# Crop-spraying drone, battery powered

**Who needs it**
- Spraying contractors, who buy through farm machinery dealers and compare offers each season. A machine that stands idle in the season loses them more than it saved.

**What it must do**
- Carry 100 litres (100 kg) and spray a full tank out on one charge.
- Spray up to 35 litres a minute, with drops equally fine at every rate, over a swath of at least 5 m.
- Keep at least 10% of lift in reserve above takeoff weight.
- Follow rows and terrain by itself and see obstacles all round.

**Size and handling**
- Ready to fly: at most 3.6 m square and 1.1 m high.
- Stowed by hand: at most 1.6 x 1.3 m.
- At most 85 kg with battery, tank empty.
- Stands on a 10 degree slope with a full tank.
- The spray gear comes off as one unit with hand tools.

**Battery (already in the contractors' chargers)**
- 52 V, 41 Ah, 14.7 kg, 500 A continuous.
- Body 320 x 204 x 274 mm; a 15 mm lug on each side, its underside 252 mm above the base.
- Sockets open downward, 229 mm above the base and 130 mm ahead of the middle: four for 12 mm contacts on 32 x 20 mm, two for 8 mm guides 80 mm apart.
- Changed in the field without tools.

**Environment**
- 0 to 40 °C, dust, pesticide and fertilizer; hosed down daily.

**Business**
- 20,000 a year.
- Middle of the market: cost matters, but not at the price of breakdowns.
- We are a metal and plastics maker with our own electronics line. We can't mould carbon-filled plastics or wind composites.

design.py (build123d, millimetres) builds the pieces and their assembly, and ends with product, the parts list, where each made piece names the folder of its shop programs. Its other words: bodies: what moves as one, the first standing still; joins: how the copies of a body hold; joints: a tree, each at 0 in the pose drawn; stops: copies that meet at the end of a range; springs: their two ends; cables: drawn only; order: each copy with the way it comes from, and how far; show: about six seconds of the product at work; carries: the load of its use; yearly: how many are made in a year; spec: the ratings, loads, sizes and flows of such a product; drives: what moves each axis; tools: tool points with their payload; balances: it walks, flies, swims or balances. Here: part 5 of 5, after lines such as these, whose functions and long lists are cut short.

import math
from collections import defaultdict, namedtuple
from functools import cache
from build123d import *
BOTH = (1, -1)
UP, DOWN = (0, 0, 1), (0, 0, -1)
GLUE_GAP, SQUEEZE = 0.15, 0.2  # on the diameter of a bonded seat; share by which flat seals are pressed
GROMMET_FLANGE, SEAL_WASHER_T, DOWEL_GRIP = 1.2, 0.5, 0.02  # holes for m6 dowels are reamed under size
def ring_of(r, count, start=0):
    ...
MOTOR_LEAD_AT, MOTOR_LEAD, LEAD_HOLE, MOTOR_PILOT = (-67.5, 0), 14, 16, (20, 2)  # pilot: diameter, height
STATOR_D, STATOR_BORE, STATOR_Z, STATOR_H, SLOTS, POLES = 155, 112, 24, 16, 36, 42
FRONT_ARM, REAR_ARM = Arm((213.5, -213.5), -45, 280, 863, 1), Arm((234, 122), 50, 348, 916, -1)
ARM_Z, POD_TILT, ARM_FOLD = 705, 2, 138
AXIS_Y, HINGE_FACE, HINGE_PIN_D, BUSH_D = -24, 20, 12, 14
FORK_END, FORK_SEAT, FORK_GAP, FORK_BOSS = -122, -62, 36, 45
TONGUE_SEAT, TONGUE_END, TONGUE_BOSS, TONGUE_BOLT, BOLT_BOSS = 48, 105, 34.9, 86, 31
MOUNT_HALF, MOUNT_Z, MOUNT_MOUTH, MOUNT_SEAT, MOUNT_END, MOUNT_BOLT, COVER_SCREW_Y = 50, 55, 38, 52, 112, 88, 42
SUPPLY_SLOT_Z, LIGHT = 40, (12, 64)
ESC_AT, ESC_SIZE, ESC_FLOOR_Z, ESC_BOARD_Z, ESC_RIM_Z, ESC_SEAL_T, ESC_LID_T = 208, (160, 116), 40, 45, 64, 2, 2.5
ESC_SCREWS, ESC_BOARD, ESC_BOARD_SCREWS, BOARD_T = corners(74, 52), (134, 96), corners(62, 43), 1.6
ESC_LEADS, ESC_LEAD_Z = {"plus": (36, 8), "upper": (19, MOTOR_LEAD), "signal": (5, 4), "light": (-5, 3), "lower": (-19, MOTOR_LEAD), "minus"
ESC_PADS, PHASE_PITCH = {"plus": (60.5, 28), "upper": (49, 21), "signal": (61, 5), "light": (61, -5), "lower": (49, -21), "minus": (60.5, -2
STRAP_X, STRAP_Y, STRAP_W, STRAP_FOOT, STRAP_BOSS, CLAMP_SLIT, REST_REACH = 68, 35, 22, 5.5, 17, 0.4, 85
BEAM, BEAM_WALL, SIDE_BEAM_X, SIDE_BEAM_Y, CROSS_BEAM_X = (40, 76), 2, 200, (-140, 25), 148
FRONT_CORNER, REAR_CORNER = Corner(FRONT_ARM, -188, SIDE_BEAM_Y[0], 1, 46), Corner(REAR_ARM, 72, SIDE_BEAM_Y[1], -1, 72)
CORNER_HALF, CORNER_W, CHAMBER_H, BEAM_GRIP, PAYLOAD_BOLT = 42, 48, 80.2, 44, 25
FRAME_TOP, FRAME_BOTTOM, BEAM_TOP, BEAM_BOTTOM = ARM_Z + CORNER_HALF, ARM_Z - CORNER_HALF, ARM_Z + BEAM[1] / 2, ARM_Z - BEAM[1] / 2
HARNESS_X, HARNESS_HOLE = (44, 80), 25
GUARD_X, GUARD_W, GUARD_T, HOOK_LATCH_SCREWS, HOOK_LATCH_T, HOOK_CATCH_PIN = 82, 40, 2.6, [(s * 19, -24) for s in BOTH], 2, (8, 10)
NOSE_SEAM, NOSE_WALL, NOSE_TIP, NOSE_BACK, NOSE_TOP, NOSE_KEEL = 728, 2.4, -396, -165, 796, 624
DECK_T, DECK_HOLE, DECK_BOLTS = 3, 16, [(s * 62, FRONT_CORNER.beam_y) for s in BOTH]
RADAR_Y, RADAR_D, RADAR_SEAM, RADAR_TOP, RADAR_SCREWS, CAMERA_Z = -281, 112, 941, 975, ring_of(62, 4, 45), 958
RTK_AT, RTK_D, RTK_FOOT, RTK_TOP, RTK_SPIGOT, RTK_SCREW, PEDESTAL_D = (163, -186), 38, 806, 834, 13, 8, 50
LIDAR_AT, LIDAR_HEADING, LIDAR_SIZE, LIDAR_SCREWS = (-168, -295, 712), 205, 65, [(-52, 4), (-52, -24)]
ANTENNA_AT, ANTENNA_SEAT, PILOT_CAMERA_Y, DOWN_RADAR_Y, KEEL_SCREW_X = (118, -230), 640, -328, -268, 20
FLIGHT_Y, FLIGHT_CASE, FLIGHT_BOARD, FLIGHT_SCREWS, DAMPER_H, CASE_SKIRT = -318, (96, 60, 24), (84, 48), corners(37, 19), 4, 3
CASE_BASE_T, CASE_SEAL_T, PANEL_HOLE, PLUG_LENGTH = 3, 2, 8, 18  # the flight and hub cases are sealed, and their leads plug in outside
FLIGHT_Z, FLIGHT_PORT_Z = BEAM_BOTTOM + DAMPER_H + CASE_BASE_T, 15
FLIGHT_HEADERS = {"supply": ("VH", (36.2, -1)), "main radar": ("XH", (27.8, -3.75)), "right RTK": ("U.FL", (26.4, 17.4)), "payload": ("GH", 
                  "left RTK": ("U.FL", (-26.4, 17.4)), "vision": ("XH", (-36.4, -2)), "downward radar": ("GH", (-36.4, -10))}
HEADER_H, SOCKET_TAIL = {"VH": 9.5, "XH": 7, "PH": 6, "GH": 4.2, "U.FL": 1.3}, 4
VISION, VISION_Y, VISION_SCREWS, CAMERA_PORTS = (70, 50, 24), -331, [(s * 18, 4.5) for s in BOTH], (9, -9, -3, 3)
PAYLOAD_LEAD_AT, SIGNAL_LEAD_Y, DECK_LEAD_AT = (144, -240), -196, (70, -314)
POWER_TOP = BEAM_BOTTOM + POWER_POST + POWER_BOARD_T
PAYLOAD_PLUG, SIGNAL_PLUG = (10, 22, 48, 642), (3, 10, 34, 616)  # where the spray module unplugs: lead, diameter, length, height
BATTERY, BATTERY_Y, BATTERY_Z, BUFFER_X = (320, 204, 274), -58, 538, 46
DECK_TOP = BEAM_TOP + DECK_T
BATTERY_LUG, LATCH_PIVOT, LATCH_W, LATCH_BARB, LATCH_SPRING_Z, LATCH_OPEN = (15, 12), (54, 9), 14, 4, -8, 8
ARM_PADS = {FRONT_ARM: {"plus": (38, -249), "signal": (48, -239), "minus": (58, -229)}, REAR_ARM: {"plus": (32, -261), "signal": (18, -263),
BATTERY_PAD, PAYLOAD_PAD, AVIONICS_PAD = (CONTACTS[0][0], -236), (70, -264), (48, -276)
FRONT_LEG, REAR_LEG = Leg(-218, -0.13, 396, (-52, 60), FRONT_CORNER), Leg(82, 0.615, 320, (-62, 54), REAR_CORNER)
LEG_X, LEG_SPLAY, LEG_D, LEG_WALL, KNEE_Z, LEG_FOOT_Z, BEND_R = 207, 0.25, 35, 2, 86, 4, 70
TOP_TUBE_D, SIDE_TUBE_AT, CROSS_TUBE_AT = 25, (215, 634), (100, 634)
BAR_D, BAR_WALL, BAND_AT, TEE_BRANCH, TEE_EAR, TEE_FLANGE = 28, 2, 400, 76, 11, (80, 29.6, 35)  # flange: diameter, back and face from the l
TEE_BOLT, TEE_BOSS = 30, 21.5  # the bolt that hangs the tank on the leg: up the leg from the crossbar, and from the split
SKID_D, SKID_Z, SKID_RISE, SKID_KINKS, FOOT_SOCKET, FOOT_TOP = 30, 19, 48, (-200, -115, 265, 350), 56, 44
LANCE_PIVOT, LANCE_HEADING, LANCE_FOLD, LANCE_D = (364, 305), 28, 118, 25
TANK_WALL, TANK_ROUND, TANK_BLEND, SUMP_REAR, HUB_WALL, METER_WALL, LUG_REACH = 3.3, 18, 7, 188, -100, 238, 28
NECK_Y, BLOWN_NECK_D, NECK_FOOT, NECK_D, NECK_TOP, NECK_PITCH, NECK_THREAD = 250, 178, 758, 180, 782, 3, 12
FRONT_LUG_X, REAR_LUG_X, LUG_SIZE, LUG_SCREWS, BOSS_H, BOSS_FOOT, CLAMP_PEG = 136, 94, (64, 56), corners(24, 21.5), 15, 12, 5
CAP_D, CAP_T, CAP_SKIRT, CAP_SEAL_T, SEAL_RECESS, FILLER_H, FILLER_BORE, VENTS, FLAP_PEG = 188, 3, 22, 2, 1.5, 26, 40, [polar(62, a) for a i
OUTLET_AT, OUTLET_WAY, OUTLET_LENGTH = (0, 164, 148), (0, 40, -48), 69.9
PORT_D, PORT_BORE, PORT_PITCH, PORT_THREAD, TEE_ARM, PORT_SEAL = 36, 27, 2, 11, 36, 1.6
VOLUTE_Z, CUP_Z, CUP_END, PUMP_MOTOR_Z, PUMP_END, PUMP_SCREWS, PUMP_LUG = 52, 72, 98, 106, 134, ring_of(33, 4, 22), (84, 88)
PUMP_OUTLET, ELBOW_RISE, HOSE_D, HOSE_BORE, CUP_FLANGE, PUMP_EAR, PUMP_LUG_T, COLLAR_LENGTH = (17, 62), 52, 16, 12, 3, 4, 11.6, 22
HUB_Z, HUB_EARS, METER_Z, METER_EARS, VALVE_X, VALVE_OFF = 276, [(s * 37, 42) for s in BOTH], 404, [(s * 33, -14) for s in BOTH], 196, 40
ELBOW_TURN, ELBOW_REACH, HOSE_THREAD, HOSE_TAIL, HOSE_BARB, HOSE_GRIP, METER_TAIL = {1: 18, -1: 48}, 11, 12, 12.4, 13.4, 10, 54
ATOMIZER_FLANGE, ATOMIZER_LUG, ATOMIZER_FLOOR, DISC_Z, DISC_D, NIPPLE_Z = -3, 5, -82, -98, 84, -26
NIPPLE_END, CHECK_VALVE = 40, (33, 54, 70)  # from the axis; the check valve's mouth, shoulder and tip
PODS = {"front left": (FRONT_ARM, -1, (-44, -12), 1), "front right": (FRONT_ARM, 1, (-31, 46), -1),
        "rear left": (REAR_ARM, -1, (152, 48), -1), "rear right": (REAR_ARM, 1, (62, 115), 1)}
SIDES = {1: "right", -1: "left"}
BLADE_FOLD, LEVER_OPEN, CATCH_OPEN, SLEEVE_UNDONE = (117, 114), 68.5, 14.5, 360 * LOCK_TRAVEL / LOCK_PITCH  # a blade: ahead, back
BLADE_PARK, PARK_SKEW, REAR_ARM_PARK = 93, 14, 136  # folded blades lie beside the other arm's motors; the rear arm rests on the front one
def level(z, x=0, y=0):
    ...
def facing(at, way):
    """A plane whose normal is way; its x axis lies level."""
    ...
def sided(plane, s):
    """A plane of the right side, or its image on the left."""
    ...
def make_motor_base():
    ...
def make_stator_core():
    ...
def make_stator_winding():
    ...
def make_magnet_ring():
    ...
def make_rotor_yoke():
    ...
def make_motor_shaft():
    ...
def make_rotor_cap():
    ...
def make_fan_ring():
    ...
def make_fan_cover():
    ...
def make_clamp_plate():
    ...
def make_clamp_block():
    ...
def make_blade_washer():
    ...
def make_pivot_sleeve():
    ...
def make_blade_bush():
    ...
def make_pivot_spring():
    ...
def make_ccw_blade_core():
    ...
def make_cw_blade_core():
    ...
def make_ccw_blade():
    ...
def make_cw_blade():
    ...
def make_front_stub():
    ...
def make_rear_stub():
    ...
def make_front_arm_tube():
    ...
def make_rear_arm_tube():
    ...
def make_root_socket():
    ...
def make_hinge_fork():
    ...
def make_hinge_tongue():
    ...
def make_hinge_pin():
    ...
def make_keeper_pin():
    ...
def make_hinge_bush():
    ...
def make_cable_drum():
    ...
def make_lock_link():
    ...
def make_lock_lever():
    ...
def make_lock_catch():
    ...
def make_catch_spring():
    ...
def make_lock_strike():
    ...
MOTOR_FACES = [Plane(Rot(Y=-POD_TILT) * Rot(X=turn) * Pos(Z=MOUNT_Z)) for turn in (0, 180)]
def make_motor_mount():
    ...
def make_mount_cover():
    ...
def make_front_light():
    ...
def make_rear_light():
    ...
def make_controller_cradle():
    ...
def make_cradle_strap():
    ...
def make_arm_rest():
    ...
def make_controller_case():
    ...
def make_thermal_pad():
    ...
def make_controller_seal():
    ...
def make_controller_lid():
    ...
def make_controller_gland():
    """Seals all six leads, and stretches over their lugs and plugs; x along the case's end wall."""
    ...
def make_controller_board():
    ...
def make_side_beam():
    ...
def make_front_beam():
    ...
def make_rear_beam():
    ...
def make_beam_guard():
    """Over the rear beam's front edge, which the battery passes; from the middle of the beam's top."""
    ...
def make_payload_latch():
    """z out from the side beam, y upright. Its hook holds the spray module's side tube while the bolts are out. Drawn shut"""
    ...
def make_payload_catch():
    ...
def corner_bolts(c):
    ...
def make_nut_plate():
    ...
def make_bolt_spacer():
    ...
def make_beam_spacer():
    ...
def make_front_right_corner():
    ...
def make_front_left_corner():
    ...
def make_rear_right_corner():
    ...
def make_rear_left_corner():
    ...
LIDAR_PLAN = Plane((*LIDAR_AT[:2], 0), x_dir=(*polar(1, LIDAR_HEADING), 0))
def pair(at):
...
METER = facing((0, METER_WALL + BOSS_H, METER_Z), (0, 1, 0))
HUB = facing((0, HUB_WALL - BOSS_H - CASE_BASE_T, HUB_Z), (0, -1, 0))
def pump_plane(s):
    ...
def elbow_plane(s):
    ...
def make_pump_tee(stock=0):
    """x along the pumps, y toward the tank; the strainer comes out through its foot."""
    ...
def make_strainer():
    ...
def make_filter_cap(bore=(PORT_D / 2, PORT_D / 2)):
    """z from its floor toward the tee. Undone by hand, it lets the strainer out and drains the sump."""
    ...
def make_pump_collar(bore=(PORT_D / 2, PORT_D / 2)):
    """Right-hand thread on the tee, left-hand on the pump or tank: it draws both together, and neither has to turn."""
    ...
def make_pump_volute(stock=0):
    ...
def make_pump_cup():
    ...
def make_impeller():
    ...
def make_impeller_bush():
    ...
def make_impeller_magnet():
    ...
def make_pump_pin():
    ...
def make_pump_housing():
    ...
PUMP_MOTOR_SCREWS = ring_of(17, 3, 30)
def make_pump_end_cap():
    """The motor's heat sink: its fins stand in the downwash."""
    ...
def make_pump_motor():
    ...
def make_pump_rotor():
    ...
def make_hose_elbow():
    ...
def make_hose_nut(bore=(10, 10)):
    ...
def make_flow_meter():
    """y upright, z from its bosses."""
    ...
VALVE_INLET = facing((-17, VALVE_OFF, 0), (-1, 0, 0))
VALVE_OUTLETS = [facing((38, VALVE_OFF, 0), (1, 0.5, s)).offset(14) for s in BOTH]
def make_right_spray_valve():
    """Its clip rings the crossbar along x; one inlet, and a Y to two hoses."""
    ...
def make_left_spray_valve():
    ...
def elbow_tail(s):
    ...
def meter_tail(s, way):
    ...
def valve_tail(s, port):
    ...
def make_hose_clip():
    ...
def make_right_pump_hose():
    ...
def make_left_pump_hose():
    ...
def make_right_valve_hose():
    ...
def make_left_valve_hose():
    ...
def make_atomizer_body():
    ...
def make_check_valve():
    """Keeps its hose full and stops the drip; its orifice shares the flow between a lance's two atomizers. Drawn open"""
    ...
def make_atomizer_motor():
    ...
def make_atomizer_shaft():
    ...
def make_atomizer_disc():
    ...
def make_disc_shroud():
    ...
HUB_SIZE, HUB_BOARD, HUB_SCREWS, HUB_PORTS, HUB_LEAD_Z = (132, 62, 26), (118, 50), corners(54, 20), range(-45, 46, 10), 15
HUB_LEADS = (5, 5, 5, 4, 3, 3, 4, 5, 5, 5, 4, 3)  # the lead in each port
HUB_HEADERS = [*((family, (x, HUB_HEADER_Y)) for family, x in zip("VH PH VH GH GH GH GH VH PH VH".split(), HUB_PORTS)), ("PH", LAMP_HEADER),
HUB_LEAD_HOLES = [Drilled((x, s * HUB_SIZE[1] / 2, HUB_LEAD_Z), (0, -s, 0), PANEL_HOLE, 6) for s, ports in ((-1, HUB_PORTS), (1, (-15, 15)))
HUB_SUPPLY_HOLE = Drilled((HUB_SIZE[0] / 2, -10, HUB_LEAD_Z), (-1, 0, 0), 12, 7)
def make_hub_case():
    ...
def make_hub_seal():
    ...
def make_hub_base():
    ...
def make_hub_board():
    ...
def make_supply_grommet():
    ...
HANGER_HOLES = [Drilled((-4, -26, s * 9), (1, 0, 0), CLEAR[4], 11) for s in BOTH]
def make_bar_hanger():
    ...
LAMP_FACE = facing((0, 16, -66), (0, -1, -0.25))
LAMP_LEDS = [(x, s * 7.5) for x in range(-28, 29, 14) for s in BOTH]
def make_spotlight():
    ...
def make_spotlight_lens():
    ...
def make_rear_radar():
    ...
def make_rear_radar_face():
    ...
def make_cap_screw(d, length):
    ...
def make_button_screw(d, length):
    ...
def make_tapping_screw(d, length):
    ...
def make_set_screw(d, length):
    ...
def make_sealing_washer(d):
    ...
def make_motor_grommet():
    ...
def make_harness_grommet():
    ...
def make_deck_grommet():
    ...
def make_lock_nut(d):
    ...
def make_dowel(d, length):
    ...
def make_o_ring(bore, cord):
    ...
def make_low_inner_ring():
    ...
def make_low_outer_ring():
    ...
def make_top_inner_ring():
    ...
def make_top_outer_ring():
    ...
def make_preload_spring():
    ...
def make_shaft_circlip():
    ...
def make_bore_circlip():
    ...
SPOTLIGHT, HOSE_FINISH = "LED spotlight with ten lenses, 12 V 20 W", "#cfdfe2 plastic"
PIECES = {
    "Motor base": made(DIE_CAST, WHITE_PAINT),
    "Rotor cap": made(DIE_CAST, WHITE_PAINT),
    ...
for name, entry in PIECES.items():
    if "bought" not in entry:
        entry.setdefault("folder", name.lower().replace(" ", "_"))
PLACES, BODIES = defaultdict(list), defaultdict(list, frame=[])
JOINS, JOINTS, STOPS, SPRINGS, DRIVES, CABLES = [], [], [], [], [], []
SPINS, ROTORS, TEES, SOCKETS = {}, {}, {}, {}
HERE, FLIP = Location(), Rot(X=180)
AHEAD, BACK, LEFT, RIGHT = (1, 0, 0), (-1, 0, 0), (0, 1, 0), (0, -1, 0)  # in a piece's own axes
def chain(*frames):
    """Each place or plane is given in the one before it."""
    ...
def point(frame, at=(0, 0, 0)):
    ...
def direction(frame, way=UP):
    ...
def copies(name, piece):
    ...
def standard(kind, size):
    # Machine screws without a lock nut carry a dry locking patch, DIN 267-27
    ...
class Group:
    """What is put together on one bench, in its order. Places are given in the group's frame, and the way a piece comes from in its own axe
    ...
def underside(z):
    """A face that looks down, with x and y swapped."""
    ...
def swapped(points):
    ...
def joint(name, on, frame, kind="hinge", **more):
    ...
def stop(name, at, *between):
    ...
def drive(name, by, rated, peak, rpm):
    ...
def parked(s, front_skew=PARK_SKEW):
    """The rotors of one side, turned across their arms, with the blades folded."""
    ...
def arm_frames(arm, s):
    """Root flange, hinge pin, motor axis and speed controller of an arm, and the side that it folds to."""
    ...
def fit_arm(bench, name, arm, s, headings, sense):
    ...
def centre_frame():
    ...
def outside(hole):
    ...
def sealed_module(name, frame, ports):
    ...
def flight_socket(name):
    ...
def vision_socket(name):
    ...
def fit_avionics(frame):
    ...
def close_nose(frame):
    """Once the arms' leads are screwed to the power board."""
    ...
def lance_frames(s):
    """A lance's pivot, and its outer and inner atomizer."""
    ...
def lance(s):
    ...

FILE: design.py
def pump(s):
    name = SIDES[s] + " pump"
    wet = Group(name, pump_plane(s))
    wet.put("Pump cup")
    wheel = Group(name + " impeller", wet.frame, name)
    impeller = wheel.put("Impeller")
    wheel.put("Impeller bush", way=DOWN, press=impeller)
    magnet = wheel.put("Impeller magnet", weld=impeller)
    wet.take(wheel, DOWN)
    wet.put("Pump pin", way=DOWN)
    wet.put(standard("ORING", "50x1.5"), Pos(Z=CUP_Z + 0.6), DOWN)
    volute = wet.put("Pump volute", way=DOWN)
    wet.put("Pump housing")
    wet.fasten("TAPPING", "3.5x19", level(CUP_Z + CUP_FLANGE + PUMP_EAR), PUMP_SCREWS)
    dry = Group(name + " motor", wet.frame)
    motor, bell = dry.unit(["Pump motor", "Pump rotor"], turning=name)
    dry.put("Pump end cap", glue=f"Pump housing-{len(PLACES['Pump housing'])}")
    dry.fasten("ISO7380", "M3x8", level(PUMP_END + 3), PUMP_MOTOR_SCREWS)
    wet.take(dry)
    wet.put("Hose elbow", chain(wet.frame.inverse(), elbow_plane(s)), weld=volute)
    JOINS.append([magnet, bell, "magnet"])
    joint(name, "frame", wet.frame * Pos(Z=CUP_END))
    drive(name, [motor, bell], 0.2, 0.4, 9000)
    SPINS[name] = 1
    return wet


def crossbar(end, leg):
    bar = Group(end.lower() + " crossbar", Pos(bar_point(leg)))
    tube = bar.put(end + " crossbar", Plane.YZ)
    bar.put("Bar hanger", Plane.YZ, travel=320, clamp=tube)
    if leg is FRONT_LEG:
        parts = [bar.copy("Spotlight", HERE, None), *(bar.copy("Spotlight lens", chain(LAMP_FACE, Pos(*at)), None) for at in LAMP_LEDS)]
        bar.step(parts, HERE, LEFT, 80)
    else:
        bar.unit(["Rear radar", "Rear radar face"], way=LEFT)
        for s in BOTH:
            bar.put(SIDES[s].title() + " spray valve", Pos(s * VALVE_X), (s, 0, 0), 140, clamp=tube)
    bar.fasten("ISO7380", "M4x16", facing((0, HANGER_HOLES[0].at[0], 0), RIGHT), [(h.at[2], h.at[1]) for h in HANGER_HOLES])
    for s in BOTH:
        tee = Group(f"{end.lower()} {SIDES[s]} tee", Plane(bar_point(leg, s * leg_point(leg, leg.bar_z).X), x_dir=(s, 0, 0), z_dir=(0, -s, -s * leg.run)))
        TEES[leg, s] = [tee.put(end + " tee", clamp=tube), tee.put(end + " tee cap", Rot(Y=180), clamp=tube)]
        tee.fasten("TAPPING", "4.2x22", underside(-TEE_EAR), swapped(tee_screws(leg)))
        bar.take(tee, AHEAD)
    return bar, tube


def spray_tank():
    vessel = Group("tank")
    tank = vessel.put("Tank")
    vessel.put("Neck ring", Pos(0, NECK_Y, NECK_FOOT), weld=tank)
    vessel.put("Tank outlet", OUTLET, weld=tank)
    for plane in PROBES:
        vessel.put("Level probe", plane.offset(GROMMET_FLANGE), press=vessel.put("Probe grommet", plane, press=tank))
    hub_wall, meter_wall, pump_wall = facing((0, HUB_WALL, HUB_Z), RIGHT), METER.offset(-BOSS_H), facing((0, SUMP_REAR, TEE.origin.Z + PUMP_LUG[1]), LEFT)
    for wall, ears in ((hub_wall, HUB_EARS), (meter_wall, METER_EARS), (pump_wall, ring_of(PUMP_LUG[0], 2))):
        for at in ears:
            vessel.put("Tank boss", chain(wall, Pos(*at)), travel=30, weld=tank)

    hub = sealed_module("Hub", HUB, HUB_LEAD_HOLES)
    hub.fasten("NYLON", "M3", underside(-CASE_BASE_T), swapped(HUB_SCREWS))
    hub.fasten("ISO7380", "M3x14", underside(-CASE_BASE_T - SEAL_WASHER_T), swapped(HUB_SCREWS))
    hub.put("Supply grommet", outside(HUB_SUPPLY_HOLE), press="Hub case-1")
    vessel.take(hub)
    vessel.fasten("TAPPING", "4.2x16", HUB, HUB_EARS)
    meter = vessel.put("Flow meter", METER)
    vessel.fasten("TAPPING", "4.2x16", METER.offset(3), METER_EARS)

    pumps = Group("pumps")
    pumps.put("Pump tee", TEE)
    throat = facing(TEE.origin, TEE.y_dir)
    foot = throat.offset(-TEE_ARM - PORT_SEAL)
    pumps.put("Strainer", foot, DOWN)
    pumps.put(standard("ORING", "31x2"), foot.offset(PORT_SEAL / 2), DOWN)
    pumps.put("Filter cap", foot, DOWN, body="filter cap")
    joint("filter cap", "frame", chain(foot, FLIP), "screw", pitch=PORT_PITCH, range=[0, 2880], comes_out=True)
    for port in (throat, *map(pump_plane, BOTH)):
        pumps.put("Pump collar", port.offset(TEE_ARM + (PORT_SEAL - COLLAR_LENGTH) / 2))
        pumps.put(standard("ORING", "31x2"), port.offset(TEE_ARM + PORT_SEAL / 2))
    for s in BOTH:
        pumps.take(pump(s))
    vessel.take(pumps, OUTLET_WAY)
    vessel.fasten("TAPPING", "4.2x25", pump_wall.offset(BOSS_H + PUMP_LUG_T - 0.1), ring_of(PUMP_LUG[0], 2))

    for end, leg, x, out in (("Front", FRONT_LEG, FRONT_LUG_X, RIGHT), ("Rear", REAR_LEG, REAR_LUG_X, LEFT)):
        seats = [facing(bar_point(leg, s * x), out) for s in BOTH]
        for seat in seats:
            vessel.put("Tank lug", seat.offset(-LUG_REACH), weld=tank)
        bar, tube = crossbar(end, leg)
        vessel.take(bar, out)
        for seat in seats:
            vessel.put("Tank clamp", chain(seat, FLIP), DOWN, clamp=tube)
            vessel.fasten("TAPPING", "4.8x25", seat.offset(STRAP_FOOT), LUG_SCREWS)

    for s, side in SIDES.items():
        for tail, turn in ((elbow_tail(s), 90), (valve_tail(s, VALVE_INLET), 90), *((valve_tail(s, port), 0) for port in VALVE_OUTLETS)):
            vessel.put("Hose nut", chain(tail, Rot(Z=turn)), travel=HOSE_THREAD + HOSE_GRIP + 1)
        for run, way, fitting in (("pump", -1, f"Hose elbow-{1 + (s < 0)}"), ("valve", 1, f"{side.title()} spray valve-1")):
            line = vessel.put(f"{side.title()} {run} hose", way="threaded", press=[fitting, meter])  # pushed over both tails
            vessel.put("Hose clip", chain(meter_tail(s, way).offset(1.5), Rot(Z=90 + 90 * way)), "threaded", clamp=line)

    lid = Group("tank cap", Pos(0, NECK_Y, NECK_TOP + CAP_SEAL_T * (1 - SQUEEZE)), "tank cap")
    cap = lid.put("Tank cap")
    lid.put("Cap seal", FLIP, press=cap)
    for at in VENTS:
        lid.put("Cap vent", Pos(*at, CAP_T), press=cap)
    lid.put("Filler flap", facing((0, 0, FILLER_H), RIGHT), LEFT, press=cap)
    vessel.take(lid)
    joint("tank cap", "frame", lid.frame, "screw", pitch=NECK_PITCH, range=[0, 2880], comes_out=True)
    return vessel


def spray_module():
    module = Group("spray module")
    module.take(spray_tank())
    collar, heads = Group("leg heads"), {}
    cross = collar.put("Cross tube", facing((0, *CROSS_TUBE_AT), AHEAD))
    for s, side in SIDES.items():
        rear, front = (sided(leg_plane(leg), s) for leg in (REAR_LEG, FRONT_LEG))
        local = lambda plane, way: tuple(plane.to_local_coords(plane.origin + Vector(way)))
        heads[REAR_LEG, s] = collar.put(f"Rear {side} leg head", rear, local(rear, (s, 0, 0)), glue=cross)
        rail = collar.put("Side tube", facing((s * SIDE_TUBE_AT[0], sum(SIDE_TUBE_Y) / 2, SIDE_TUBE_AT[1]), RIGHT), glue=heads[REAR_LEG, s])
        heads[FRONT_LEG, s] = collar.put(f"Front {side} leg head", front, local(front, RIGHT), glue=rail)
    module.take(collar, UP, 300)
    for s, side in SIDES.items():
        runner = Group(side + " skid", Plane((s * leg_point(FRONT_LEG, KNEE_Z).X, 0, SKID_Z), x_dir=LEFT))
        skid = runner.put("Skid")
        for end, leg, turn in (("Front", FRONT_LEG, 0), ("Rear", REAR_LEG, 180)):
            plane = sided(leg_plane(leg), s)
            tube = module.put(f"{end} {side} leg", plane, DOWN, 450, glue=heads[leg, s], clamp=TEES[leg, s])
            module.fasten("ISO7380", "M5x50", tee_bolt(leg, s).offset(TEE_BOSS))
            module.fasten("ISO7040", "M5", chain(tee_bolt(leg, s).offset(-TEE_BOSS), FLIP), sunk=-10)
            if leg is FRONT_LEG:
                module.put("Leg band", plane.offset(-BAND_AT), "opened", clamp=tube)
            runner.put("Foot", Pos(leg_point(leg, KNEE_Z).Y) * Rot(Z=turn) * Rot(X=90), BACK, glue=[skid, tube])
        module.take(runner, DOWN)
        module.take(lance(s), AHEAD)
        flange = facing(bar_point(REAR_LEG, s * (leg_point(REAR_LEG, REAR_LEG.bar_z).X + TEE_FLANGE[1] + 0.7)), (-s, 0, 0))
        module.fasten("ISO4762", "M5x14", flange, [(-s * x, y) for x, y in LANCE_BOLTS], sideways=(1, 1))
    for lead, hole in zip(HUB_LEADS, HUB_LEAD_HOLES):
        module.put(f"Lead plug {lead}", chain(HUB, outside(hole)), travel=12, press=SOCKETS["Hub", hole])
    return module

def aircraft():
    whole = Group("aircraft")
    frame = centre_frame()
    fit_avionics(frame)
    whole.take(frame)
    for folding, (arm, s, *_) in [(fit_arm(whole, name, *pod), pod) for name, pod in PODS.items()]:
        folding["after"] = parked(s, PARK_SKEW if arm is FRONT_ARM else 0) | folding["after"]
    close_nose(whole)
    whole.take(spray_module(), DOWN, 320)
    whole.fasten("ISO4762", "M8x95", level(FRAME_TOP), [p for c in (FRONT_CORNER, REAR_CORNER) for p in pair(corner_bolts(c)[2])])
    for s in BOTH:
        flank = facing((s * (SIDE_BEAM_X + BEAM[0] / 2), sum(SIDE_BEAM_Y) / 2, ARM_Z), (s, 0, 0))
        whole.unit(["Payload latch", "Payload catch"], flank, travel=40)
        whole.fasten("TAPPING", "4.8x9.5", flank.offset(HOOK_LATCH_T), HOOK_LATCH_SCREWS)
    whole.put("Payload plug", Pos(*PAYLOAD_LEAD_AT, PAYLOAD_PLUG[3]), (1, 0, -1), 20)
    whole.put("Signal plug", Pos(0, SIGNAL_LEAD_Y, SIGNAL_PLUG[3]), AHEAD, 60)
    bay = Pos(0, BATTERY_Y, BATTERY_Z)
    whole.put("Battery", bay, travel=300, body="battery")
    joint("battery", "frame", bay, "slide", range=[0, 280], comes_out=True, after={side + " battery latch": LATCH_OPEN for side in SIDES.values()}, holds_by="hand")  # lifted by its handle
    stop("battery", 0, "Battery-1", "Battery guide-1")
    return whole.steps


ORDER = aircraft()


# ---------------------------------------------------------------- cables and hoses
def cable(d, *runs, finish="black rubber"):
    """Each run is a body, a frame, and points in that frame; three more numbers give a point its direction. A free end closes an arc."""
    way = [(body, frame, p) for body, frame, *points in runs for p in points]
    at = [Vector(point(frame, tuple(p)[:3])) for _, frame, p in way]
    chord = lambda k: direction(HERE, at[min(k + 1, len(at) - 1)] - at[max(k - 1, 0)])
    along = [direction(frame, p[3:]) if len(p) > 3 else chord(k) for k, (_, frame, p) in enumerate(way)]
    if len(way[-1][2]) == 3:
        before, last = map(Vector, along[-2:])
        along[-1] = direction(HERE, 2 * last.dot(before) * last - before)
    CABLES.append({"d": d, "finish": finish, "through": [[body, list(p), heading] for (body, *_), p, heading in zip(way, at, along)]})


def on_side(s, *points):
    """A run on the frame, given for the right side."""
    return ("frame", HERE, *(tuple(c * (s if k % 3 == 0 else 1) for k, c in enumerate(p)) for p in points))


def turned_over(s, *points):
    """Points of a right arm or lance, for either side."""
    return [tuple(c * (s if k % 3 == 1 else 1) for k, c in enumerate(p)) for p in points]


SLACK_PITCH, SLACK_SWING = 50, 22  # waves in the stub hold 65 mm of lead; the fold winds 58 mm of it on the drum


def wire_arm(name, arm, s):
    root, hinge, pod, controller, _ = arm_frames(arm, s)
    body, wall = name + " arm", ESC_SIZE[0] / 2

    def entry(lead):
        y, d = ESC_LEADS[lead]
        return (body, controller, (wall + 2, y, ESC_LEAD_Z, *BACK), (wall - 3, y, ESC_LEAD_Z, *BACK), (*ESC_PADS[lead], ESC_BOARD_Z + BOARD_T + d / 2))

    for lead, finish in (("plus", "red rubber"), ("signal", "black rubber"), ("minus", "black rubber")):
        up = -s * math.copysign(1, ESC_LEADS[lead][0])
        dz = 0 if lead == "signal" else 7 * up
        low = {"plus": 7, "signal": 0, "minus": -7}[lead]
        z, start = ARM_Z + low, (*ARM_PADS[arm][lead], POWER_TOP)
        if arm is FRONT_ARM:
            inside = [(*start, 1, 1, 2.4), (HARNESS_X[1] - 1, -207, z, 3, 4, 0), (102, -198, z, *AHEAD), (160, -198, z, *AHEAD)]
        else:
            inside = [(*start, 1, 1.7, 3.4), (HARNESS_X[0] - 2, -207, z, 1, 8, 0), (70, -175, z, *AHEAD), (182, -178, z, *AHEAD), (210, -150, z, *LEFT), (210, 52, z, *LEFT)]
        slack = [(20 + SLACK_PITCH * k, SLACK_SWING * side, low, *AHEAD) for k, side in enumerate((1, -1, 1), 1)]
        stub = turned_over(s, (-PAYLOAD_BOLT, -14, low, *AHEAD), (20, -12, low, *AHEAD), *slack)
        twist = [(arm.pivot + 280, 10 + low, 0, *AHEAD)] if low * dz < 0 else []
        if lead == "signal":
            loop = [(-34, 10, 0, *AHEAD), (-14, 11, 20 * up, 0, 0, up), (-48, 12, SUPPLY_SLOT_Z * up, -3, 1, 0), (-84, 42, 12 * up)]
        else:
            loop = [(-4, 26, 12 * up, 6, 0, up), (24, -1, 24 * up, 0, -5, up), (-4, -28, 36 * up, -6, 0, up), (-48, -4, SUPPLY_SLOT_Z * up, -4, 3, 0)]
        cable(ESC_LEADS[lead][1], on_side(s, *inside), ("frame", root, *stub, (arm.pivot + FORK_SEAT, 0, low, *AHEAD), (arm.pivot, 0, low, *AHEAD)),
              (body, root, *turned_over(s, (arm.pivot + HINGE_FACE, 0, low, *AHEAD), (arm.pivot + TONGUE_SEAT, 0, low, *AHEAD), (arm.pivot + TONGUE_BOLT, 10, low, *AHEAD), *twist)),
              (body, pod, *turned_over(s, (-MOUNT_SEAT, 10, dz, *AHEAD), *loop)), entry(lead), finish=finish)
    cable(3, (body, pod, *turned_over(s, (MOUNT_MOUTH + 5, 0, 0, *BACK), (0, 2, 8 * s), (-48, 12, SUPPLY_SLOT_Z * s, -3, 1, 0), (-84, 42, 12 * s))), entry("light"))
    for face, up in zip(MOTOR_FACES, BOTH):
        y = -MOTOR_LEAD_AT[0] * s * up
        cable(MOTOR_LEAD, (body, chain(pod, face), (0, y, STATOR_Z - 6, *DOWN), (0, y, -2, *DOWN), (-35, y, -37, *BACK)), entry("upper" if s * up < 0 else "lower"))


def plugged(socket):
    """The end of a lead, at the back of its plug."""
    return ("frame", socket, (0, 0, PLUG_LENGTH, *DOWN))


def pigtail(module, hole, family, at):
    """From the back of a panel socket to its header on the board."""
    start, end = Vector(hole.at) + SOCKET_TAIL * Vector(hole.along), Vector(*at, CASE_SKIRT + BOARD_T + HEADER_H[family])
    span, (x, y, _) = (end - start).length, (start + end) / 2
    way = [tuple(start), (x, y, start.Z + span / 8)] if span > 14 else [(*start, *hole.along)]
    cable(1.5, ("frame", module, *way, tuple(end)))


def wire_nose():
    flight, vision = lambda name: plugged(flight_socket(name)), lambda name: plugged(vision_socket(name))

    def rise(dx, dy):
        return (DECK_LEAD_AT[0] + dx, DECK_LEAD_AT[1] + dy, BEAM_BOTTOM - DECK_T / 2, *UP)

    for s, side in SIDES.items():
        hole = RTK_LEAD_HOLES[0]
        through = [(*(Vector(hole.at) + k * Vector(hole.along)), *-Vector(hole.along)) for k in (15, 3)]
        cable(3, on_side(s, (*RTK_AT, RTK_FOOT - RTK_SPIGOT, *DOWN), *through, (116, -222, 750), (94, -296, 706)), flight(side + " RTK"))
        cable(3, on_side(s, (*ANTENNA_AT, ANTENNA_SEAT + 13, *UP), (108, -236, 660, -3, -2, 0), (80, -290, 650), rise(4, 2), (88, -320, 690), (80, -332, 720)), vision(side + " link"))
    cable(3, on_side(1, (0, PILOT_CAMERA_Y, NOSE_KEEL, *UP), (36, -312, 648), rise(1, -4), (76, -331, 692), (72, -341, 718)), vision("pilot camera"))
    cable(3, on_side(-1, (0, DOWN_RADAR_Y, NOSE_KEEL, *UP), (36, -312, 648), rise(-2, -3), (77, -325, 680, *UP)), flight("downward radar"))
    cable(4, on_side(1, (14, RADAR_Y - 8, DECK_TOP, *DOWN), (50, -298, 720), (82, -311, 704, *DOWN)), flight("main radar"))
    cable(5, on_side(1, (*AVIONICS_PAD, POWER_TOP + 4, *UP), (66, -274, 703, *AHEAD), (85, -287, 695, *RIGHT)), flight("supply"))
    cable(4, ("frame", LIDAR_PLAN, (-44, 12, LIDAR_AT[2], *BACK)), on_side(-1, (88, -298, 724)), vision("lidar"))
    cable(4, ("frame", flight_socket("vision"), (0, 0, PLUG_LENGTH, *UP)), on_side(-1, (81, -323, 709, *UP)), vision("flight"))
    for hole, x in zip(CAMERA_HOLES, CAMERA_PORTS):
        dx, dy = (math.copysign(1, c) for c in hole.at[:2])
        cable(1.5, ("frame", Pos(Y=RADAR_Y), (*(Vector(hole.at) + 16 * Vector(hole.along)), *hole.along), (dx, dy, 930, *DOWN), (dx, dy, DECK_TOP, *DOWN)),
              on_side(1, (x, VISION_Y + VISION[1] / 2 + 4, BEAM_TOP - VISION[2] / 2, *RIGHT)))
    cable(3, hub_port(15, 1), on_side(1, (6, -188, 370), (0, -216, 420), (0, -228, 500, *UP), (0, -210, 546), (0, SIGNAL_LEAD_Y, SIGNAL_PLUG[3] - SIGNAL_PLUG[2], *UP),
                                      (0, SIGNAL_LEAD_Y, NOSE_KEEL, *UP), (24, -240, 646), (60, -292, 648), rise(-3, 1), (79, -327, 679)), flight("payload"))
    cable(4, hub_port(-15, 1), on_side(-1, (34, -140, 340), (58, -166, 338), (48, -186, 328)), ("frame", chain(Pos(bar_point(FRONT_LEG)), LAMP_FACE), (-28, -12, -29, *UP)))
    cable(10, on_side(1, (*PAYLOAD_PAD, POWER_TOP, 2, 0.6, 2.4), (106, -252, 696, 3, 1, 0), (*PAYLOAD_LEAD_AT, 656, *DOWN), (*PAYLOAD_LEAD_AT, PAYLOAD_PLUG[3] - PAYLOAD_PLUG[2], *DOWN), (196, -240, 530), (216, -231, 460, *DOWN),
                      (206, -230, 392, -1, 0, -2), (166, -226, 330), (144, -202, 268), (106, -166, 247)),
          ("frame", chain(HUB, Pos(HUB_SUPPLY_HOLE.at)), (0, 0, 0, -6, 0.6, -1.4), (-13, 1, -3)))


def hub_port(x, way=-1):
    edge = way * HUB_SIZE[1] / 2
    return ("frame", HUB, (x, edge + PLUG_LENGTH * way, HUB_LEAD_Z, 0, way, 0))


def wire_spray_module(s):
    body, (pivot, outer, inner) = SIDES[s] + " lance", lance_frames(s)
    probe, centre, motor, valve, boom = (hub_port(s * x) for x in HUB_PORTS[5:])
    belly = lambda k: [(29 + 10 * k, -108, 211, 1, 2, 0), (72 + 12 * k, -30 - 6 * k, 209 + k), (128 + 10 * k, 60 - 12 * k, 191 + 2 * k), (134 + 9 * k, 146, 173 + k, 1, 8, 0)]
    cable(3, probe, on_side(s, (6, -108, 211), (12, -30, 190)), ("frame", PROBES[s < 0], (0, 0, 12 + GROMMET_FLANGE, *DOWN)))
    to_rear = [(19, -108, 211, 1, 2, 0), (56, 0, 200), (66, 56, 132), (62, 140, 123), (54, 178, 150), (46, 196, 182), (34, 240, 214)]
    if s > 0:
        cable(4, centre, on_side(s, *to_rear, (24, 296, 232)), ("frame", Pos(bar_point(REAR_LEG)), (16, 26, -60, *UP)))
    else:
        cable(4, centre, on_side(s, *to_rear, (26, 250, 300)), ("frame", METER, (23, -30, 6, *LEFT)))
    cable(5, motor, on_side(s, *belly(0), (162, 186, 168), (174, 203, 134, *DOWN)), ("frame", pump_plane(s), (0, 13, PUMP_END + 16, *DOWN)))
    cable(5, valve, on_side(s, *belly(1), (158, 230, 202), (194, 290, 244)), on_side(s, (*(bar_point(REAR_LEG, VALVE_X) + Vector(8, VALVE_OFF / 2, -30)), *UP)))
    cable(5, boom, on_side(s, *belly(2), (180, 228, 204), (222, 276, 262), (280, 266, 280), (330, 268, 272)), (body, pivot, (90, 0, -42), (170, 0, -16, *AHEAD), (240, 0, -20, *AHEAD)),
          (body, inner, (-92, 6 * s, -4), (-52, 4 * s, 5), (-8, 3 * s, 3, *AHEAD)))
    cable(5, (body, inner, *turned_over(s, (-8, -3, 3, *BACK), (-60, -8, 4), (-88, -24, -10, 0, -3, -1))), (body, pivot, (370, 0, -16, *AHEAD), (490, 0, -20, *AHEAD)),
          (body, outer, (-96, 0, -2), (-52, 0, 5), (-8, 0, 3, *AHEAD)))
    nipple = [(-84, 0, NIPPLE_Z, *AHEAD), (-CHECK_VALVE[1], 0, NIPPLE_Z, *AHEAD)]
    tails = [("frame", valve_tail(s, port), (0, 0, HOSE_THREAD + HOSE_GRIP, *UP)) for port in VALVE_OUTLETS]
    cable(HOSE_D, tails[0], on_side(s, (360, 425, 410)), (body, pivot, *turned_over(s, (140, 30, -26), (250, -14, -32, *AHEAD), (420, 0, -30, *AHEAD))), (body, outer, *nipple), finish=HOSE_FINISH)
    cable(HOSE_D, tails[1], on_side(s, (284, 384, 240), (352, 416, 196, *AHEAD)), (body, pivot, *turned_over(s, (138, -26, -48, *AHEAD), (246, -8, -54))), (body, inner, *nipple), finish=HOSE_FINISH)


for name, (arm, s, *_) in PODS.items():
    wire_arm(name, arm, s)
wire_nose()
for name, hole in FLIGHT_LEAD_HOLES.items():
    pigtail(Pos(0, FLIGHT_Y, FLIGHT_Z), hole, *FLIGHT_HEADERS[name])
for hole, header in zip(HUB_LEAD_HOLES, HUB_HEADERS):
    pigtail(HUB, hole, *header)
for s in BOTH:
    wire_spray_module(s)

STOWED = parked(1) | parked(-1)
SHOW = [{"move": {name: 360 * SPINS[name] for name in ROTORS}, "seconds": 0.8, "steady": True},
        {"move": {name: 1800 * way + STOWED.get(name, 0) for name, way in SPINS.items()}, "light": True, "seconds": 2.6, "steady": True},
        {"move": {name: turn for name, turn in STOWED.items() if name not in ROTORS} | {name + " catch": CATCH_OPEN for name in PODS}
                 | {side + " sleeve": SLEEVE_UNDONE for side in SIDES.values()}, "seconds": 0.7},
        {"move": {name + " lever": LEVER_OPEN for name in PODS} | {side + " lance": LANCE_FOLD for side in SIDES.values()}, "seconds": 0.6},
        *({"move": {f"{end} {side} arm": fold for side in SIDES.values()}, "seconds": 0.9} for end, fold in (("front", ARM_FOLD), ("rear", REAR_ARM_PARK)))]

if __name__ == "__main__":
    assembly = Compound(children=[
        *copies("Motor base", make_motor_base()),  # Motor base
        *copies("Rotor cap", make_rotor_cap()),  # Rotor cap
        *copies("Rotor yoke", make_rotor_yoke()),  # Rotor yoke
        *copies("Motor shaft", make_motor_shaft()),  # Motor shaft
        *copies("Fan ring", make_fan_ring()),  # Fan ring
        *copies("Fan cover", make_fan_cover()),  # Fan cover
        *copies("Clamp plate", make_clamp_plate()),  # Clamp plate
        *copies("Clamp block", make_clamp_block()),  # Clamp block
        *copies("Blade washer", make_blade_washer()),  # Blade washer
        *copies("Pivot sleeve", make_pivot_sleeve()),  # Pivot sleeve
        *copies("Blade bush", make_blade_bush()),  # Blade bush
        *copies("Pivot spring", make_pivot_spring()),  # Pivot spring
        *copies("Preload spring", make_preload_spring()),  # Preload spring
        *copies("CCW blade", make_ccw_blade()),  # CCW blade
        *copies("CW blade", make_cw_blade()),  # CW blade
        *copies("CCW blade core", make_ccw_blade_core()),  # CCW blade core
        *copies("CW blade core", make_cw_blade_core()),  # CW blade core
        *copies("Stator core", make_stator_core()),  # Stator core
        *copies("Stator winding", make_stator_winding()),  # Stator winding
        *copies("Magnet ring", make_magnet_ring()),  # Magnet ring
        *copies("Root socket", make_root_socket()),  # Root socket
        *copies("Hinge fork", make_hinge_fork()),  # Hinge fork
        *copies("Hinge tongue", make_hinge_tongue()),  # Hinge tongue
        *copies("Hinge pin", make_hinge_pin()),  # Hinge pin
        *copies("Keeper pin", make_keeper_pin()),  # Keeper pin
        *copies("Lock lever", make_lock_lever()),  # Lock lever
        *copies("Lock link", make_lock_link()),  # Lock link
        *copies("Cable drum", make_cable_drum()),  # Cable drum
        *copies("Lock catch", make_lock_catch()),  # Lock catch
        *copies("Catch spring", make_catch_spring()),  # Catch spring
        *copies("Lock strike", make_lock_strike()),  # Lock strike
        *copies("Motor mount", make_motor_mount()),  # Motor mount
        *copies("Mount cover", make_mount_cover()),  # Mount cover
        *copies("Controller cradle", make_controller_cradle()),  # Controller cradle
        *copies("Cradle strap", make_cradle_strap()),  # Cradle strap
        *copies("Arm rest", make_arm_rest()),  # Arm rest
        *copies("Controller case", make_controller_case()),  # Controller case
        *copies("Controller gland", make_controller_gland()),  # Controller gland
        *copies("Controller seal", make_controller_seal()),  # Controller seal
        *copies("Controller lid", make_controller_lid()),  # Controller lid
        *copies("Controller board", make_controller_board()),  # Controller board
        *copies("Front stub", make_front_stub()),  # Front stub
        *copies("Rear stub", make_rear_stub()),  # Rear stub
        *copies("Front arm tube", make_front_arm_tube()),  # Front arm tube
        *copies("Rear arm tube", make_rear_arm_tube()),  # Rear arm tube
        *copies("Hinge bush", make_hinge_bush()),  # Hinge bush
        *copies("Thermal pad", make_thermal_pad()),  # Thermal pad
        *copies("Front light", make_front_light()),  # Front light
        *copies("Rear light", make_rear_light()),  # Rear light
        *copies("Side beam", make_side_beam()),  # Side beam
        *copies("Front beam", make_front_beam()),  # Front beam
        *copies("Rear beam", make_rear_beam()),  # Rear beam
        *copies("Beam guard", make_beam_guard()),  # Beam guard
        *copies("Payload latch", make_payload_latch()),  # Payload latch
        *copies("Payload catch", make_payload_catch()),  # Payload catch
        *copies("Front right corner", make_front_right_corner()),  # Front right corner
        *copies("Front left corner", make_front_left_corner()),  # Front left corner
        *copies("Rear right corner", make_rear_right_corner()),  # Rear right corner
        *copies("Rear left corner", make_rear_left_corner()),  # Rear left corner
        *copies("Upper nose shell", make_upper_nose_shell()),  # Upper nose shell
        *copies("Lower nose shell", make_lower_nose_shell()),  # Lower nose shell
        *copies("Upper deck", make_upper_deck()),  # Upper deck
        *copies("Lower deck", make_lower_deck()),  # Lower deck
        *copies("Power board", make_power_board()),  # Power board
        *copies("Flight board", make_flight_board()),  # Flight board
        *copies("Flight case", make_flight_case()),  # Flight case
        *copies("Flight base", make_flight_base()),  # Flight base
        *copies("Flight seal", make_flight_seal()),  # Flight seal
        *copies("Vision computer", make_vision_computer()),  # Vision computer
        *copies("Panel socket", make_panel_socket()),  # Panel socket
        *copies("Battery terminal", make_battery_terminal()),  # Battery terminal
        *copies("Battery latch", make_battery_latch()),  # Battery latch
        *copies("Bay seal", make_bay_seal()),  # Bay seal
        *copies("Nose seal", make_nose_seal()),  # Nose seal
        *copies("Radome", make_radome()),  # Radome
        *copies("Radar cap", make_radar_cap()),  # Radar cap
        *copies("Battery guide", make_battery_guide()),  # Battery guide
        *copies("Connector block", make_connector_block()),  # Connector block
        *copies("Nut plate", make_nut_plate()),  # Nut plate
        *copies("Bolt spacer", make_bolt_spacer()),  # Bolt spacer
        *copies("Beam spacer", make_beam_spacer()),  # Beam spacer
        *copies("Power contact", make_power_contact()),  # Power contact
        *copies("Guide pin", make_guide_pin()),  # Guide pin
        *copies("Bus bar", make_bus_bar()),  # Bus bar
        *copies("Battery", make_battery()),  # Battery
        *copies("Battery buffer", make_battery_buffer()),  # Battery buffer
        *copies("Payload plug", make_payload_plug()),  # Payload plug
        *copies("Signal plug", make_signal_plug()),  # Signal plug
        *copies("Rain collar", make_rain_collar()),  # Rain collar
        *copies("Main radar", make_main_radar()),  # Main radar
        *copies("Vision camera", make_vision_camera()),  # Vision camera
        *copies("Camera bezel", make_camera_bezel()),  # Camera bezel
        *copies("RTK antenna", make_rtk_antenna()),  # RTK antenna
        *copies("Link antenna", make_link_antenna()),  # Link antenna
        *copies("Lidar body", make_lidar_body()),  # Lidar body
        *copies("Lidar dome", make_lidar_dome()),  # Lidar dome
        *copies("Pilot camera", make_pilot_camera()),  # Pilot camera
        *copies("Pilot lens", make_pilot_lens()),  # Pilot lens
        *copies("Downward radar", make_downward_radar()),  # Downward radar
        *copies("Downward window", make_downward_window()),  # Downward window
        *copies("Board post", make_board_post()),  # Board post
        *copies("Board damper", make_board_damper()),  # Board damper
        *copies("Front right leg", make_front_right_leg()),  # Front right leg
        *copies("Front left leg", make_front_left_leg()),  # Front left leg
        *copies("Rear right leg", make_rear_right_leg()),  # Rear right leg
        *copies("Rear left leg", make_rear_left_leg()),  # Rear left leg
        *copies("Skid", make_skid()),  # Skid
        *copies("Front crossbar", make_front_crossbar()),  # Front crossbar
        *copies("Rear crossbar", make_rear_crossbar()),  # Rear crossbar
        *copies("Side tube", make_side_tube()),  # Side tube
        *copies("Cross tube", make_cross_tube()),  # Cross tube
        *copies("Front right leg head", make_front_right_leg_head()),  # Front right leg head
        *copies("Front left leg head", make_front_left_leg_head()),  # Front left leg head
        *copies("Rear right leg head", make_rear_right_leg_head()),  # Rear right leg head
        *copies("Rear left leg head", make_rear_left_leg_head()),  # Rear left leg head
        *copies("Foot", make_foot()),  # Foot
        *copies("Front tee", make_front_tee()),  # Front tee
        *copies("Front tee cap", make_front_tee_cap()),  # Front tee cap
        *copies("Rear tee", make_rear_tee()),  # Rear tee
        *copies("Rear tee cap", make_rear_tee_cap()),  # Rear tee cap
        *copies("Right lance base", make_right_lance_base()),  # Right lance base
        *copies("Left lance base", make_left_lance_base()),  # Left lance base
        *copies("Lance root", make_lance_root()),  # Lance root
        *copies("Lance sleeve", make_lance_sleeve()),  # Lance sleeve
        *copies("Outer head", make_outer_head()),  # Outer head
        *copies("Right inner head", make_right_inner_head()),  # Right inner head
        *copies("Left inner head", make_left_inner_head()),  # Left inner head
        *copies("Lance strap", make_lance_strap()),  # Lance strap
        *copies("Lance tube", make_lance_tube()),  # Lance tube
        *copies("Leg band", make_leg_band()),  # Leg band
        *copies("Tank", make_tank()),  # Tank
        *copies("Neck ring", make_neck_ring()),  # Neck ring
        *copies("Tank lug", make_tank_lug()),  # Tank lug
        *copies("Tank clamp", make_tank_clamp()),  # Tank clamp
        *copies("Tank boss", make_tank_boss()),  # Tank boss
        *copies("Tank outlet", make_tank_outlet()),  # Tank outlet
        *copies("Tank cap", make_tank_cap()),  # Tank cap
        *copies("Cap seal", make_cap_seal()),  # Cap seal
        *copies("Filler flap", make_filler_flap()),  # Filler flap
        *copies("Pump tee", make_pump_tee()),  # Pump tee
        *copies("Pump collar", make_pump_collar()),  # Pump collar
        *copies("Pump volute", make_pump_volute()),  # Pump volute
        *copies("Pump cup", make_pump_cup()),  # Pump cup
        *copies("Impeller", make_impeller()),  # Impeller
        *copies("Pump housing", make_pump_housing()),  # Pump housing
        *copies("Pump end cap", make_pump_end_cap()),  # Pump end cap
        *copies("Hose nut", make_hose_nut()),  # Hose nut
        *copies("Atomizer body", make_atomizer_body()),  # Atomizer body
        *copies("Atomizer disc", make_atomizer_disc()),  # Atomizer disc
        *copies("Disc shroud", make_disc_shroud()),  # Disc shroud
        *copies("Hub case", make_hub_case()),  # Hub case
        *copies("Hub base", make_hub_base()),  # Hub base
        *copies("Hub seal", make_hub_seal()),  # Hub seal
        *copies("Hub board", make_hub_board()),  # Hub board
        *copies("Bar hanger", make_bar_hanger()),  # Bar hanger
        *copies("Cap vent", make_cap_vent()),  # Cap vent
        *copies("Level probe", make_level_probe()),  # Level probe
        *copies("Strainer", make_strainer()),  # Strainer
        *copies("Filter cap", make_filter_cap()),  # Filter cap
        *copies("Check valve", make_check_valve()),  # Check valve
        *copies("Impeller bush", make_impeller_bush()),  # Impeller bush
        *copies("Impeller magnet", make_impeller_magnet()),  # Impeller magnet
        *copies("Pump pin", make_pump_pin()),  # Pump pin
        *copies("Pump motor", make_pump_motor()),  # Pump motor
        *copies("Pump rotor", make_pump_rotor()),  # Pump rotor
        *copies("Hose elbow", make_hose_elbow()),  # Hose elbow
        *copies("Flow meter", make_flow_meter()),  # Flow meter
        *copies("Right spray valve", make_right_spray_valve()),  # Right spray valve
        *copies("Left spray valve", make_left_spray_valve()),  # Left spray valve
        *copies("Right pump hose", make_right_pump_hose()),  # Right pump hose
        *copies("Right valve hose", make_right_valve_hose()),  # Right valve hose
        *copies("Left pump hose", make_left_pump_hose()),  # Left pump hose
        *copies("Left valve hose", make_left_valve_hose()),  # Left valve hose
        *copies("Hose clip", make_hose_clip()),  # Hose clip
        *copies("Atomizer motor", make_atomizer_motor()),  # Atomizer motor
        *copies("Atomizer shaft", make_atomizer_shaft()),  # Atomizer shaft
        *copies("Lead plug 3", make_lead_plug(3)),  # Lead plug 3
        *copies("Lead plug 4", make_lead_plug(4)),  # Lead plug 4
        *copies("Lead plug 5", make_lead_plug(5)),  # Lead plug 5

        *copies("Spotlight", make_spotlight()),  # Spotlight
        *copies("Spotlight lens", make_spotlight_lens()),  # Spotlight lens
        *copies("Rear radar", make_rear_radar()),  # Rear radar
        *copies("Rear radar face", make_rear_radar_face()),  # Rear radar face
        *copies("Low inner ring", make_low_inner_ring()),  # Low inner ring
        *copies("Low outer ring", make_low_outer_ring()),  # Low outer ring
        *copies("Top inner ring", make_top_inner_ring()),  # Top inner ring
        *copies("Top outer ring", make_top_outer_ring()),  # Top outer ring
        *copies("Motor grommet", make_motor_grommet()),  # Motor grommet
        *copies("Harness grommet", make_harness_grommet()),  # Harness grommet
        *copies("Deck grommet", make_deck_grommet()),  # Deck grommet
        *copies("Supply grommet", make_supply_grommet()),  # Supply grommet
        *copies("Probe grommet", make_probe_grommet()),  # Probe grommet
        *copies("Shaft circlip", make_shaft_circlip()),  # Shaft circlip
        *copies("Bore circlip", make_bore_circlip()),  # Bore circlip
        *copies("Tapping screw 4.8x9.5", make_tapping_screw(4.8, 9.5)),  # Tapping screw 4.8x9.5
        *copies("Cap screw M6x95", make_cap_screw(6, 95)),  # Cap screw M6x95
        *copies("Lock nut M6", make_lock_nut(6)),  # Lock nut M6
        *copies("Button screw M3x6", make_button_screw(3, 6)),  # Button screw M3x6
        *copies("Button screw M3x8", make_button_screw(3, 8)),  # Button screw M3x8
        *copies("Button screw M3x25", make_button_screw(3, 25)),  # Button screw M3x25
        *copies("Button screw M4x10", make_button_screw(4, 10)),  # Button screw M4x10
        *copies("Tapping screw 4.2x9.5", make_tapping_screw(4.2, 9.5)),  # Tapping screw 4.2x9.5
        *copies("Button screw M4x6", make_button_screw(4, 6)),  # Button screw M4x6
        *copies("Cap screw M5x12", make_cap_screw(5, 12)),  # Cap screw M5x12
        *copies("Lock nut M8", make_lock_nut(8)),  # Lock nut M8
        *copies("Set screw M3x4", make_set_screw(3, 4)),  # Set screw M3x4
        *copies("Button screw M3x10", make_button_screw(3, 10)),  # Button screw M3x10
        *copies("Cap screw M6x20", make_cap_screw(6, 20)),  # Cap screw M6x20
        *copies("Dowel 4x45", make_dowel(4, 45)),  # Dowel 4x45
        *copies("Dowel 5x14", make_dowel(5, 14)),  # Dowel 5x14
        *copies("Dowel 5x10", make_dowel(5, 10)),  # Dowel 5x10
        *copies("Button screw M6x70", make_button_screw(6, 70)),  # Button screw M6x70
        *copies("Tapping screw 3.5x38", make_tapping_screw(3.5, 38)),  # Tapping screw 3.5x38
        *copies("Cap screw M6x12", make_cap_screw(6, 12)),  # Cap screw M6x12
        *copies("Button screw M6x16", make_button_screw(6, 16)),  # Button screw M6x16
        *copies("Button screw M10x45", make_button_screw(10, 45)),  # Button screw M10x45
        *copies("Lock nut M10", make_lock_nut(10)),  # Lock nut M10
        *copies("Cap screw M5x35", make_cap_screw(5, 35)),  # Cap screw M5x35
        *copies("Button screw M8x16", make_button_screw(8, 16)),  # Button screw M8x16
        *copies("Dowel 6x45", make_dowel(6, 45)),  # Dowel 6x45
        *copies("Sealing washer M3", make_sealing_washer(3)),  # Sealing washer M3
        *copies("Button screw M3x14", make_button_screw(3, 14)),  # Button screw M3x14
        *copies("Tapping screw 4.2x16", make_tapping_screw(4.2, 16)),  # Tapping screw 4.2x16
        *copies("O-ring 31x2", make_o_ring(31, 2)),  # O-ring 31x2
        *copies("O-ring 50x1.5", make_o_ring(50, 1.5)),  # O-ring 50x1.5
        *copies("Tapping screw 4.2x25", make_tapping_screw(4.2, 25)),  # Tapping screw 4.2x25
        *copies("Button screw M4x16", make_button_screw(4, 16)),  # Button screw M4x16
        *copies("Tapping screw 4.2x22", make_tapping_screw(4.2, 22)),  # Tapping screw 4.2x22
        *copies("Tapping screw 4.8x25", make_tapping_screw(4.8, 25)),  # Tapping screw 4.8x25
        *copies("Button screw M5x50", make_button_screw(5, 50)),  # Button screw M5x50
        *copies("Lock nut M5", make_lock_nut(5)),  # Lock nut M5
        *copies("Dowel 8x40", make_dowel(8, 40)),  # Dowel 8x40
        *copies("O-ring 53x1.5", make_o_ring(53, 1.5)),  # O-ring 53x1.5
        *copies("Tapping screw 3.5x19", make_tapping_screw(3.5, 19)),  # Tapping screw 3.5x19
        *copies("Cap screw M5x14", make_cap_screw(5, 14)),  # Cap screw M5x14
        *copies("Cap screw M8x95", make_cap_screw(8, 95)),  # Cap screw M8x95
    ])

product = {
    "name": "Agricultural spraying drone",
    "yearly": 20000,
    "pieces": PIECES,
    "bodies": BODIES,
    "joins": JOINS,
    "joints": JOINTS,
    "stops": STOPS,
    "springs": SPRINGS,
    "drives": DRIVES,
    "balances": True,
    "tools": [{"on": "Tank-1", "at": [0, 110, 446], "payload_kg": 100}],
    # Rails: 52 V from the 41 Ah battery by two 120 mm2 bus bars to the power board: 491 A hovering and spraying at 177 kg, on a socket rated 500 A
    #   continuous; 710 A for the seconds of a climb or gust at rated torque (thrust 1.3 x weight), which bars, boards and leads bear steadily.
    #   20 mm2 (200 C, 200 A) to each arm: 116 A hovering, 170 A rated. 4 mm2 behind a 40 A fuse to the hub board. 12 V 5 A from the power board
    #   for the avionics (4.3 A), 12 V 5 A from the hub board for the payload, 12 V 1 A on each controller board for its gates and light.
    #   3.3 V on each board that has a processor.
    # Rotor motors: one bridge each on the arm's controller board (300 A transistors), by a 3 x 16 mm2 lead (200 C, 135 A): 80 A rms a phase hovering,
    #   103 A rated, 231 A in a 10 s peak of single rotors, which warms it by 14 K. Arm and motor leads end in ring lugs on M5 terminals.
    #   Commutation is sensorless, from the three phase currents and voltages, and braking electrical, so there is no encoder and no brake;
    #   each fan is part of its rotor. Commands come by the arm's 4 mm CAN lead.
    # Pumps and atomizers: drivers in their motors, fed and commanded from the hub board by 5 mm leads. Valves and spotlight: transistors
    #   on the hub board, 5 and 4 mm leads. Flow meter and rear radar: the hub's CAN, 4 mm; pressure probes: its analogue inputs, 3 mm.
    # Main and downward radar: 12 V and the flight board's sensor bus. RTK antennas: its receivers, by 3 mm coax.
    # Vision cameras (3.3 V) and pilot camera (12 V): a coax each from the vision computer; lidar: its Ethernet and 12 V; link antennas: its
    #   video and control radio. It takes 12 V from the flight board, and gives it obstacles and the pilot's commands on the sensor bus.
    # Stop: the battery's button opens its own transistors and cuts all drives; in flight they stop on command, or when CAN falls silent.
    "cables": CABLES,
    "order": ORDER,
    "show": SHOW,
    "carries": [{"on": ["Tank-1"], "newtons": 981}],
    "spec": {"size": [None, None, RADAR_TOP], "grams": 77000, "volts": 52,
             "loads": [{"on": f"Motor mount-{k + 1}", "newtons": 434, "way": list(UP)} for k in range(len(PODS))],  # hovering at 177 kg
             "flows": [{"of": "water", "bar": 2, "in": point(OUTLET, (0, 0, 4)), "out": point(valve_tail(s, VALVE_OUTLETS[0]), (0, 0, HOSE_THREAD)), "bore": 8} for s in BOTH]},
}
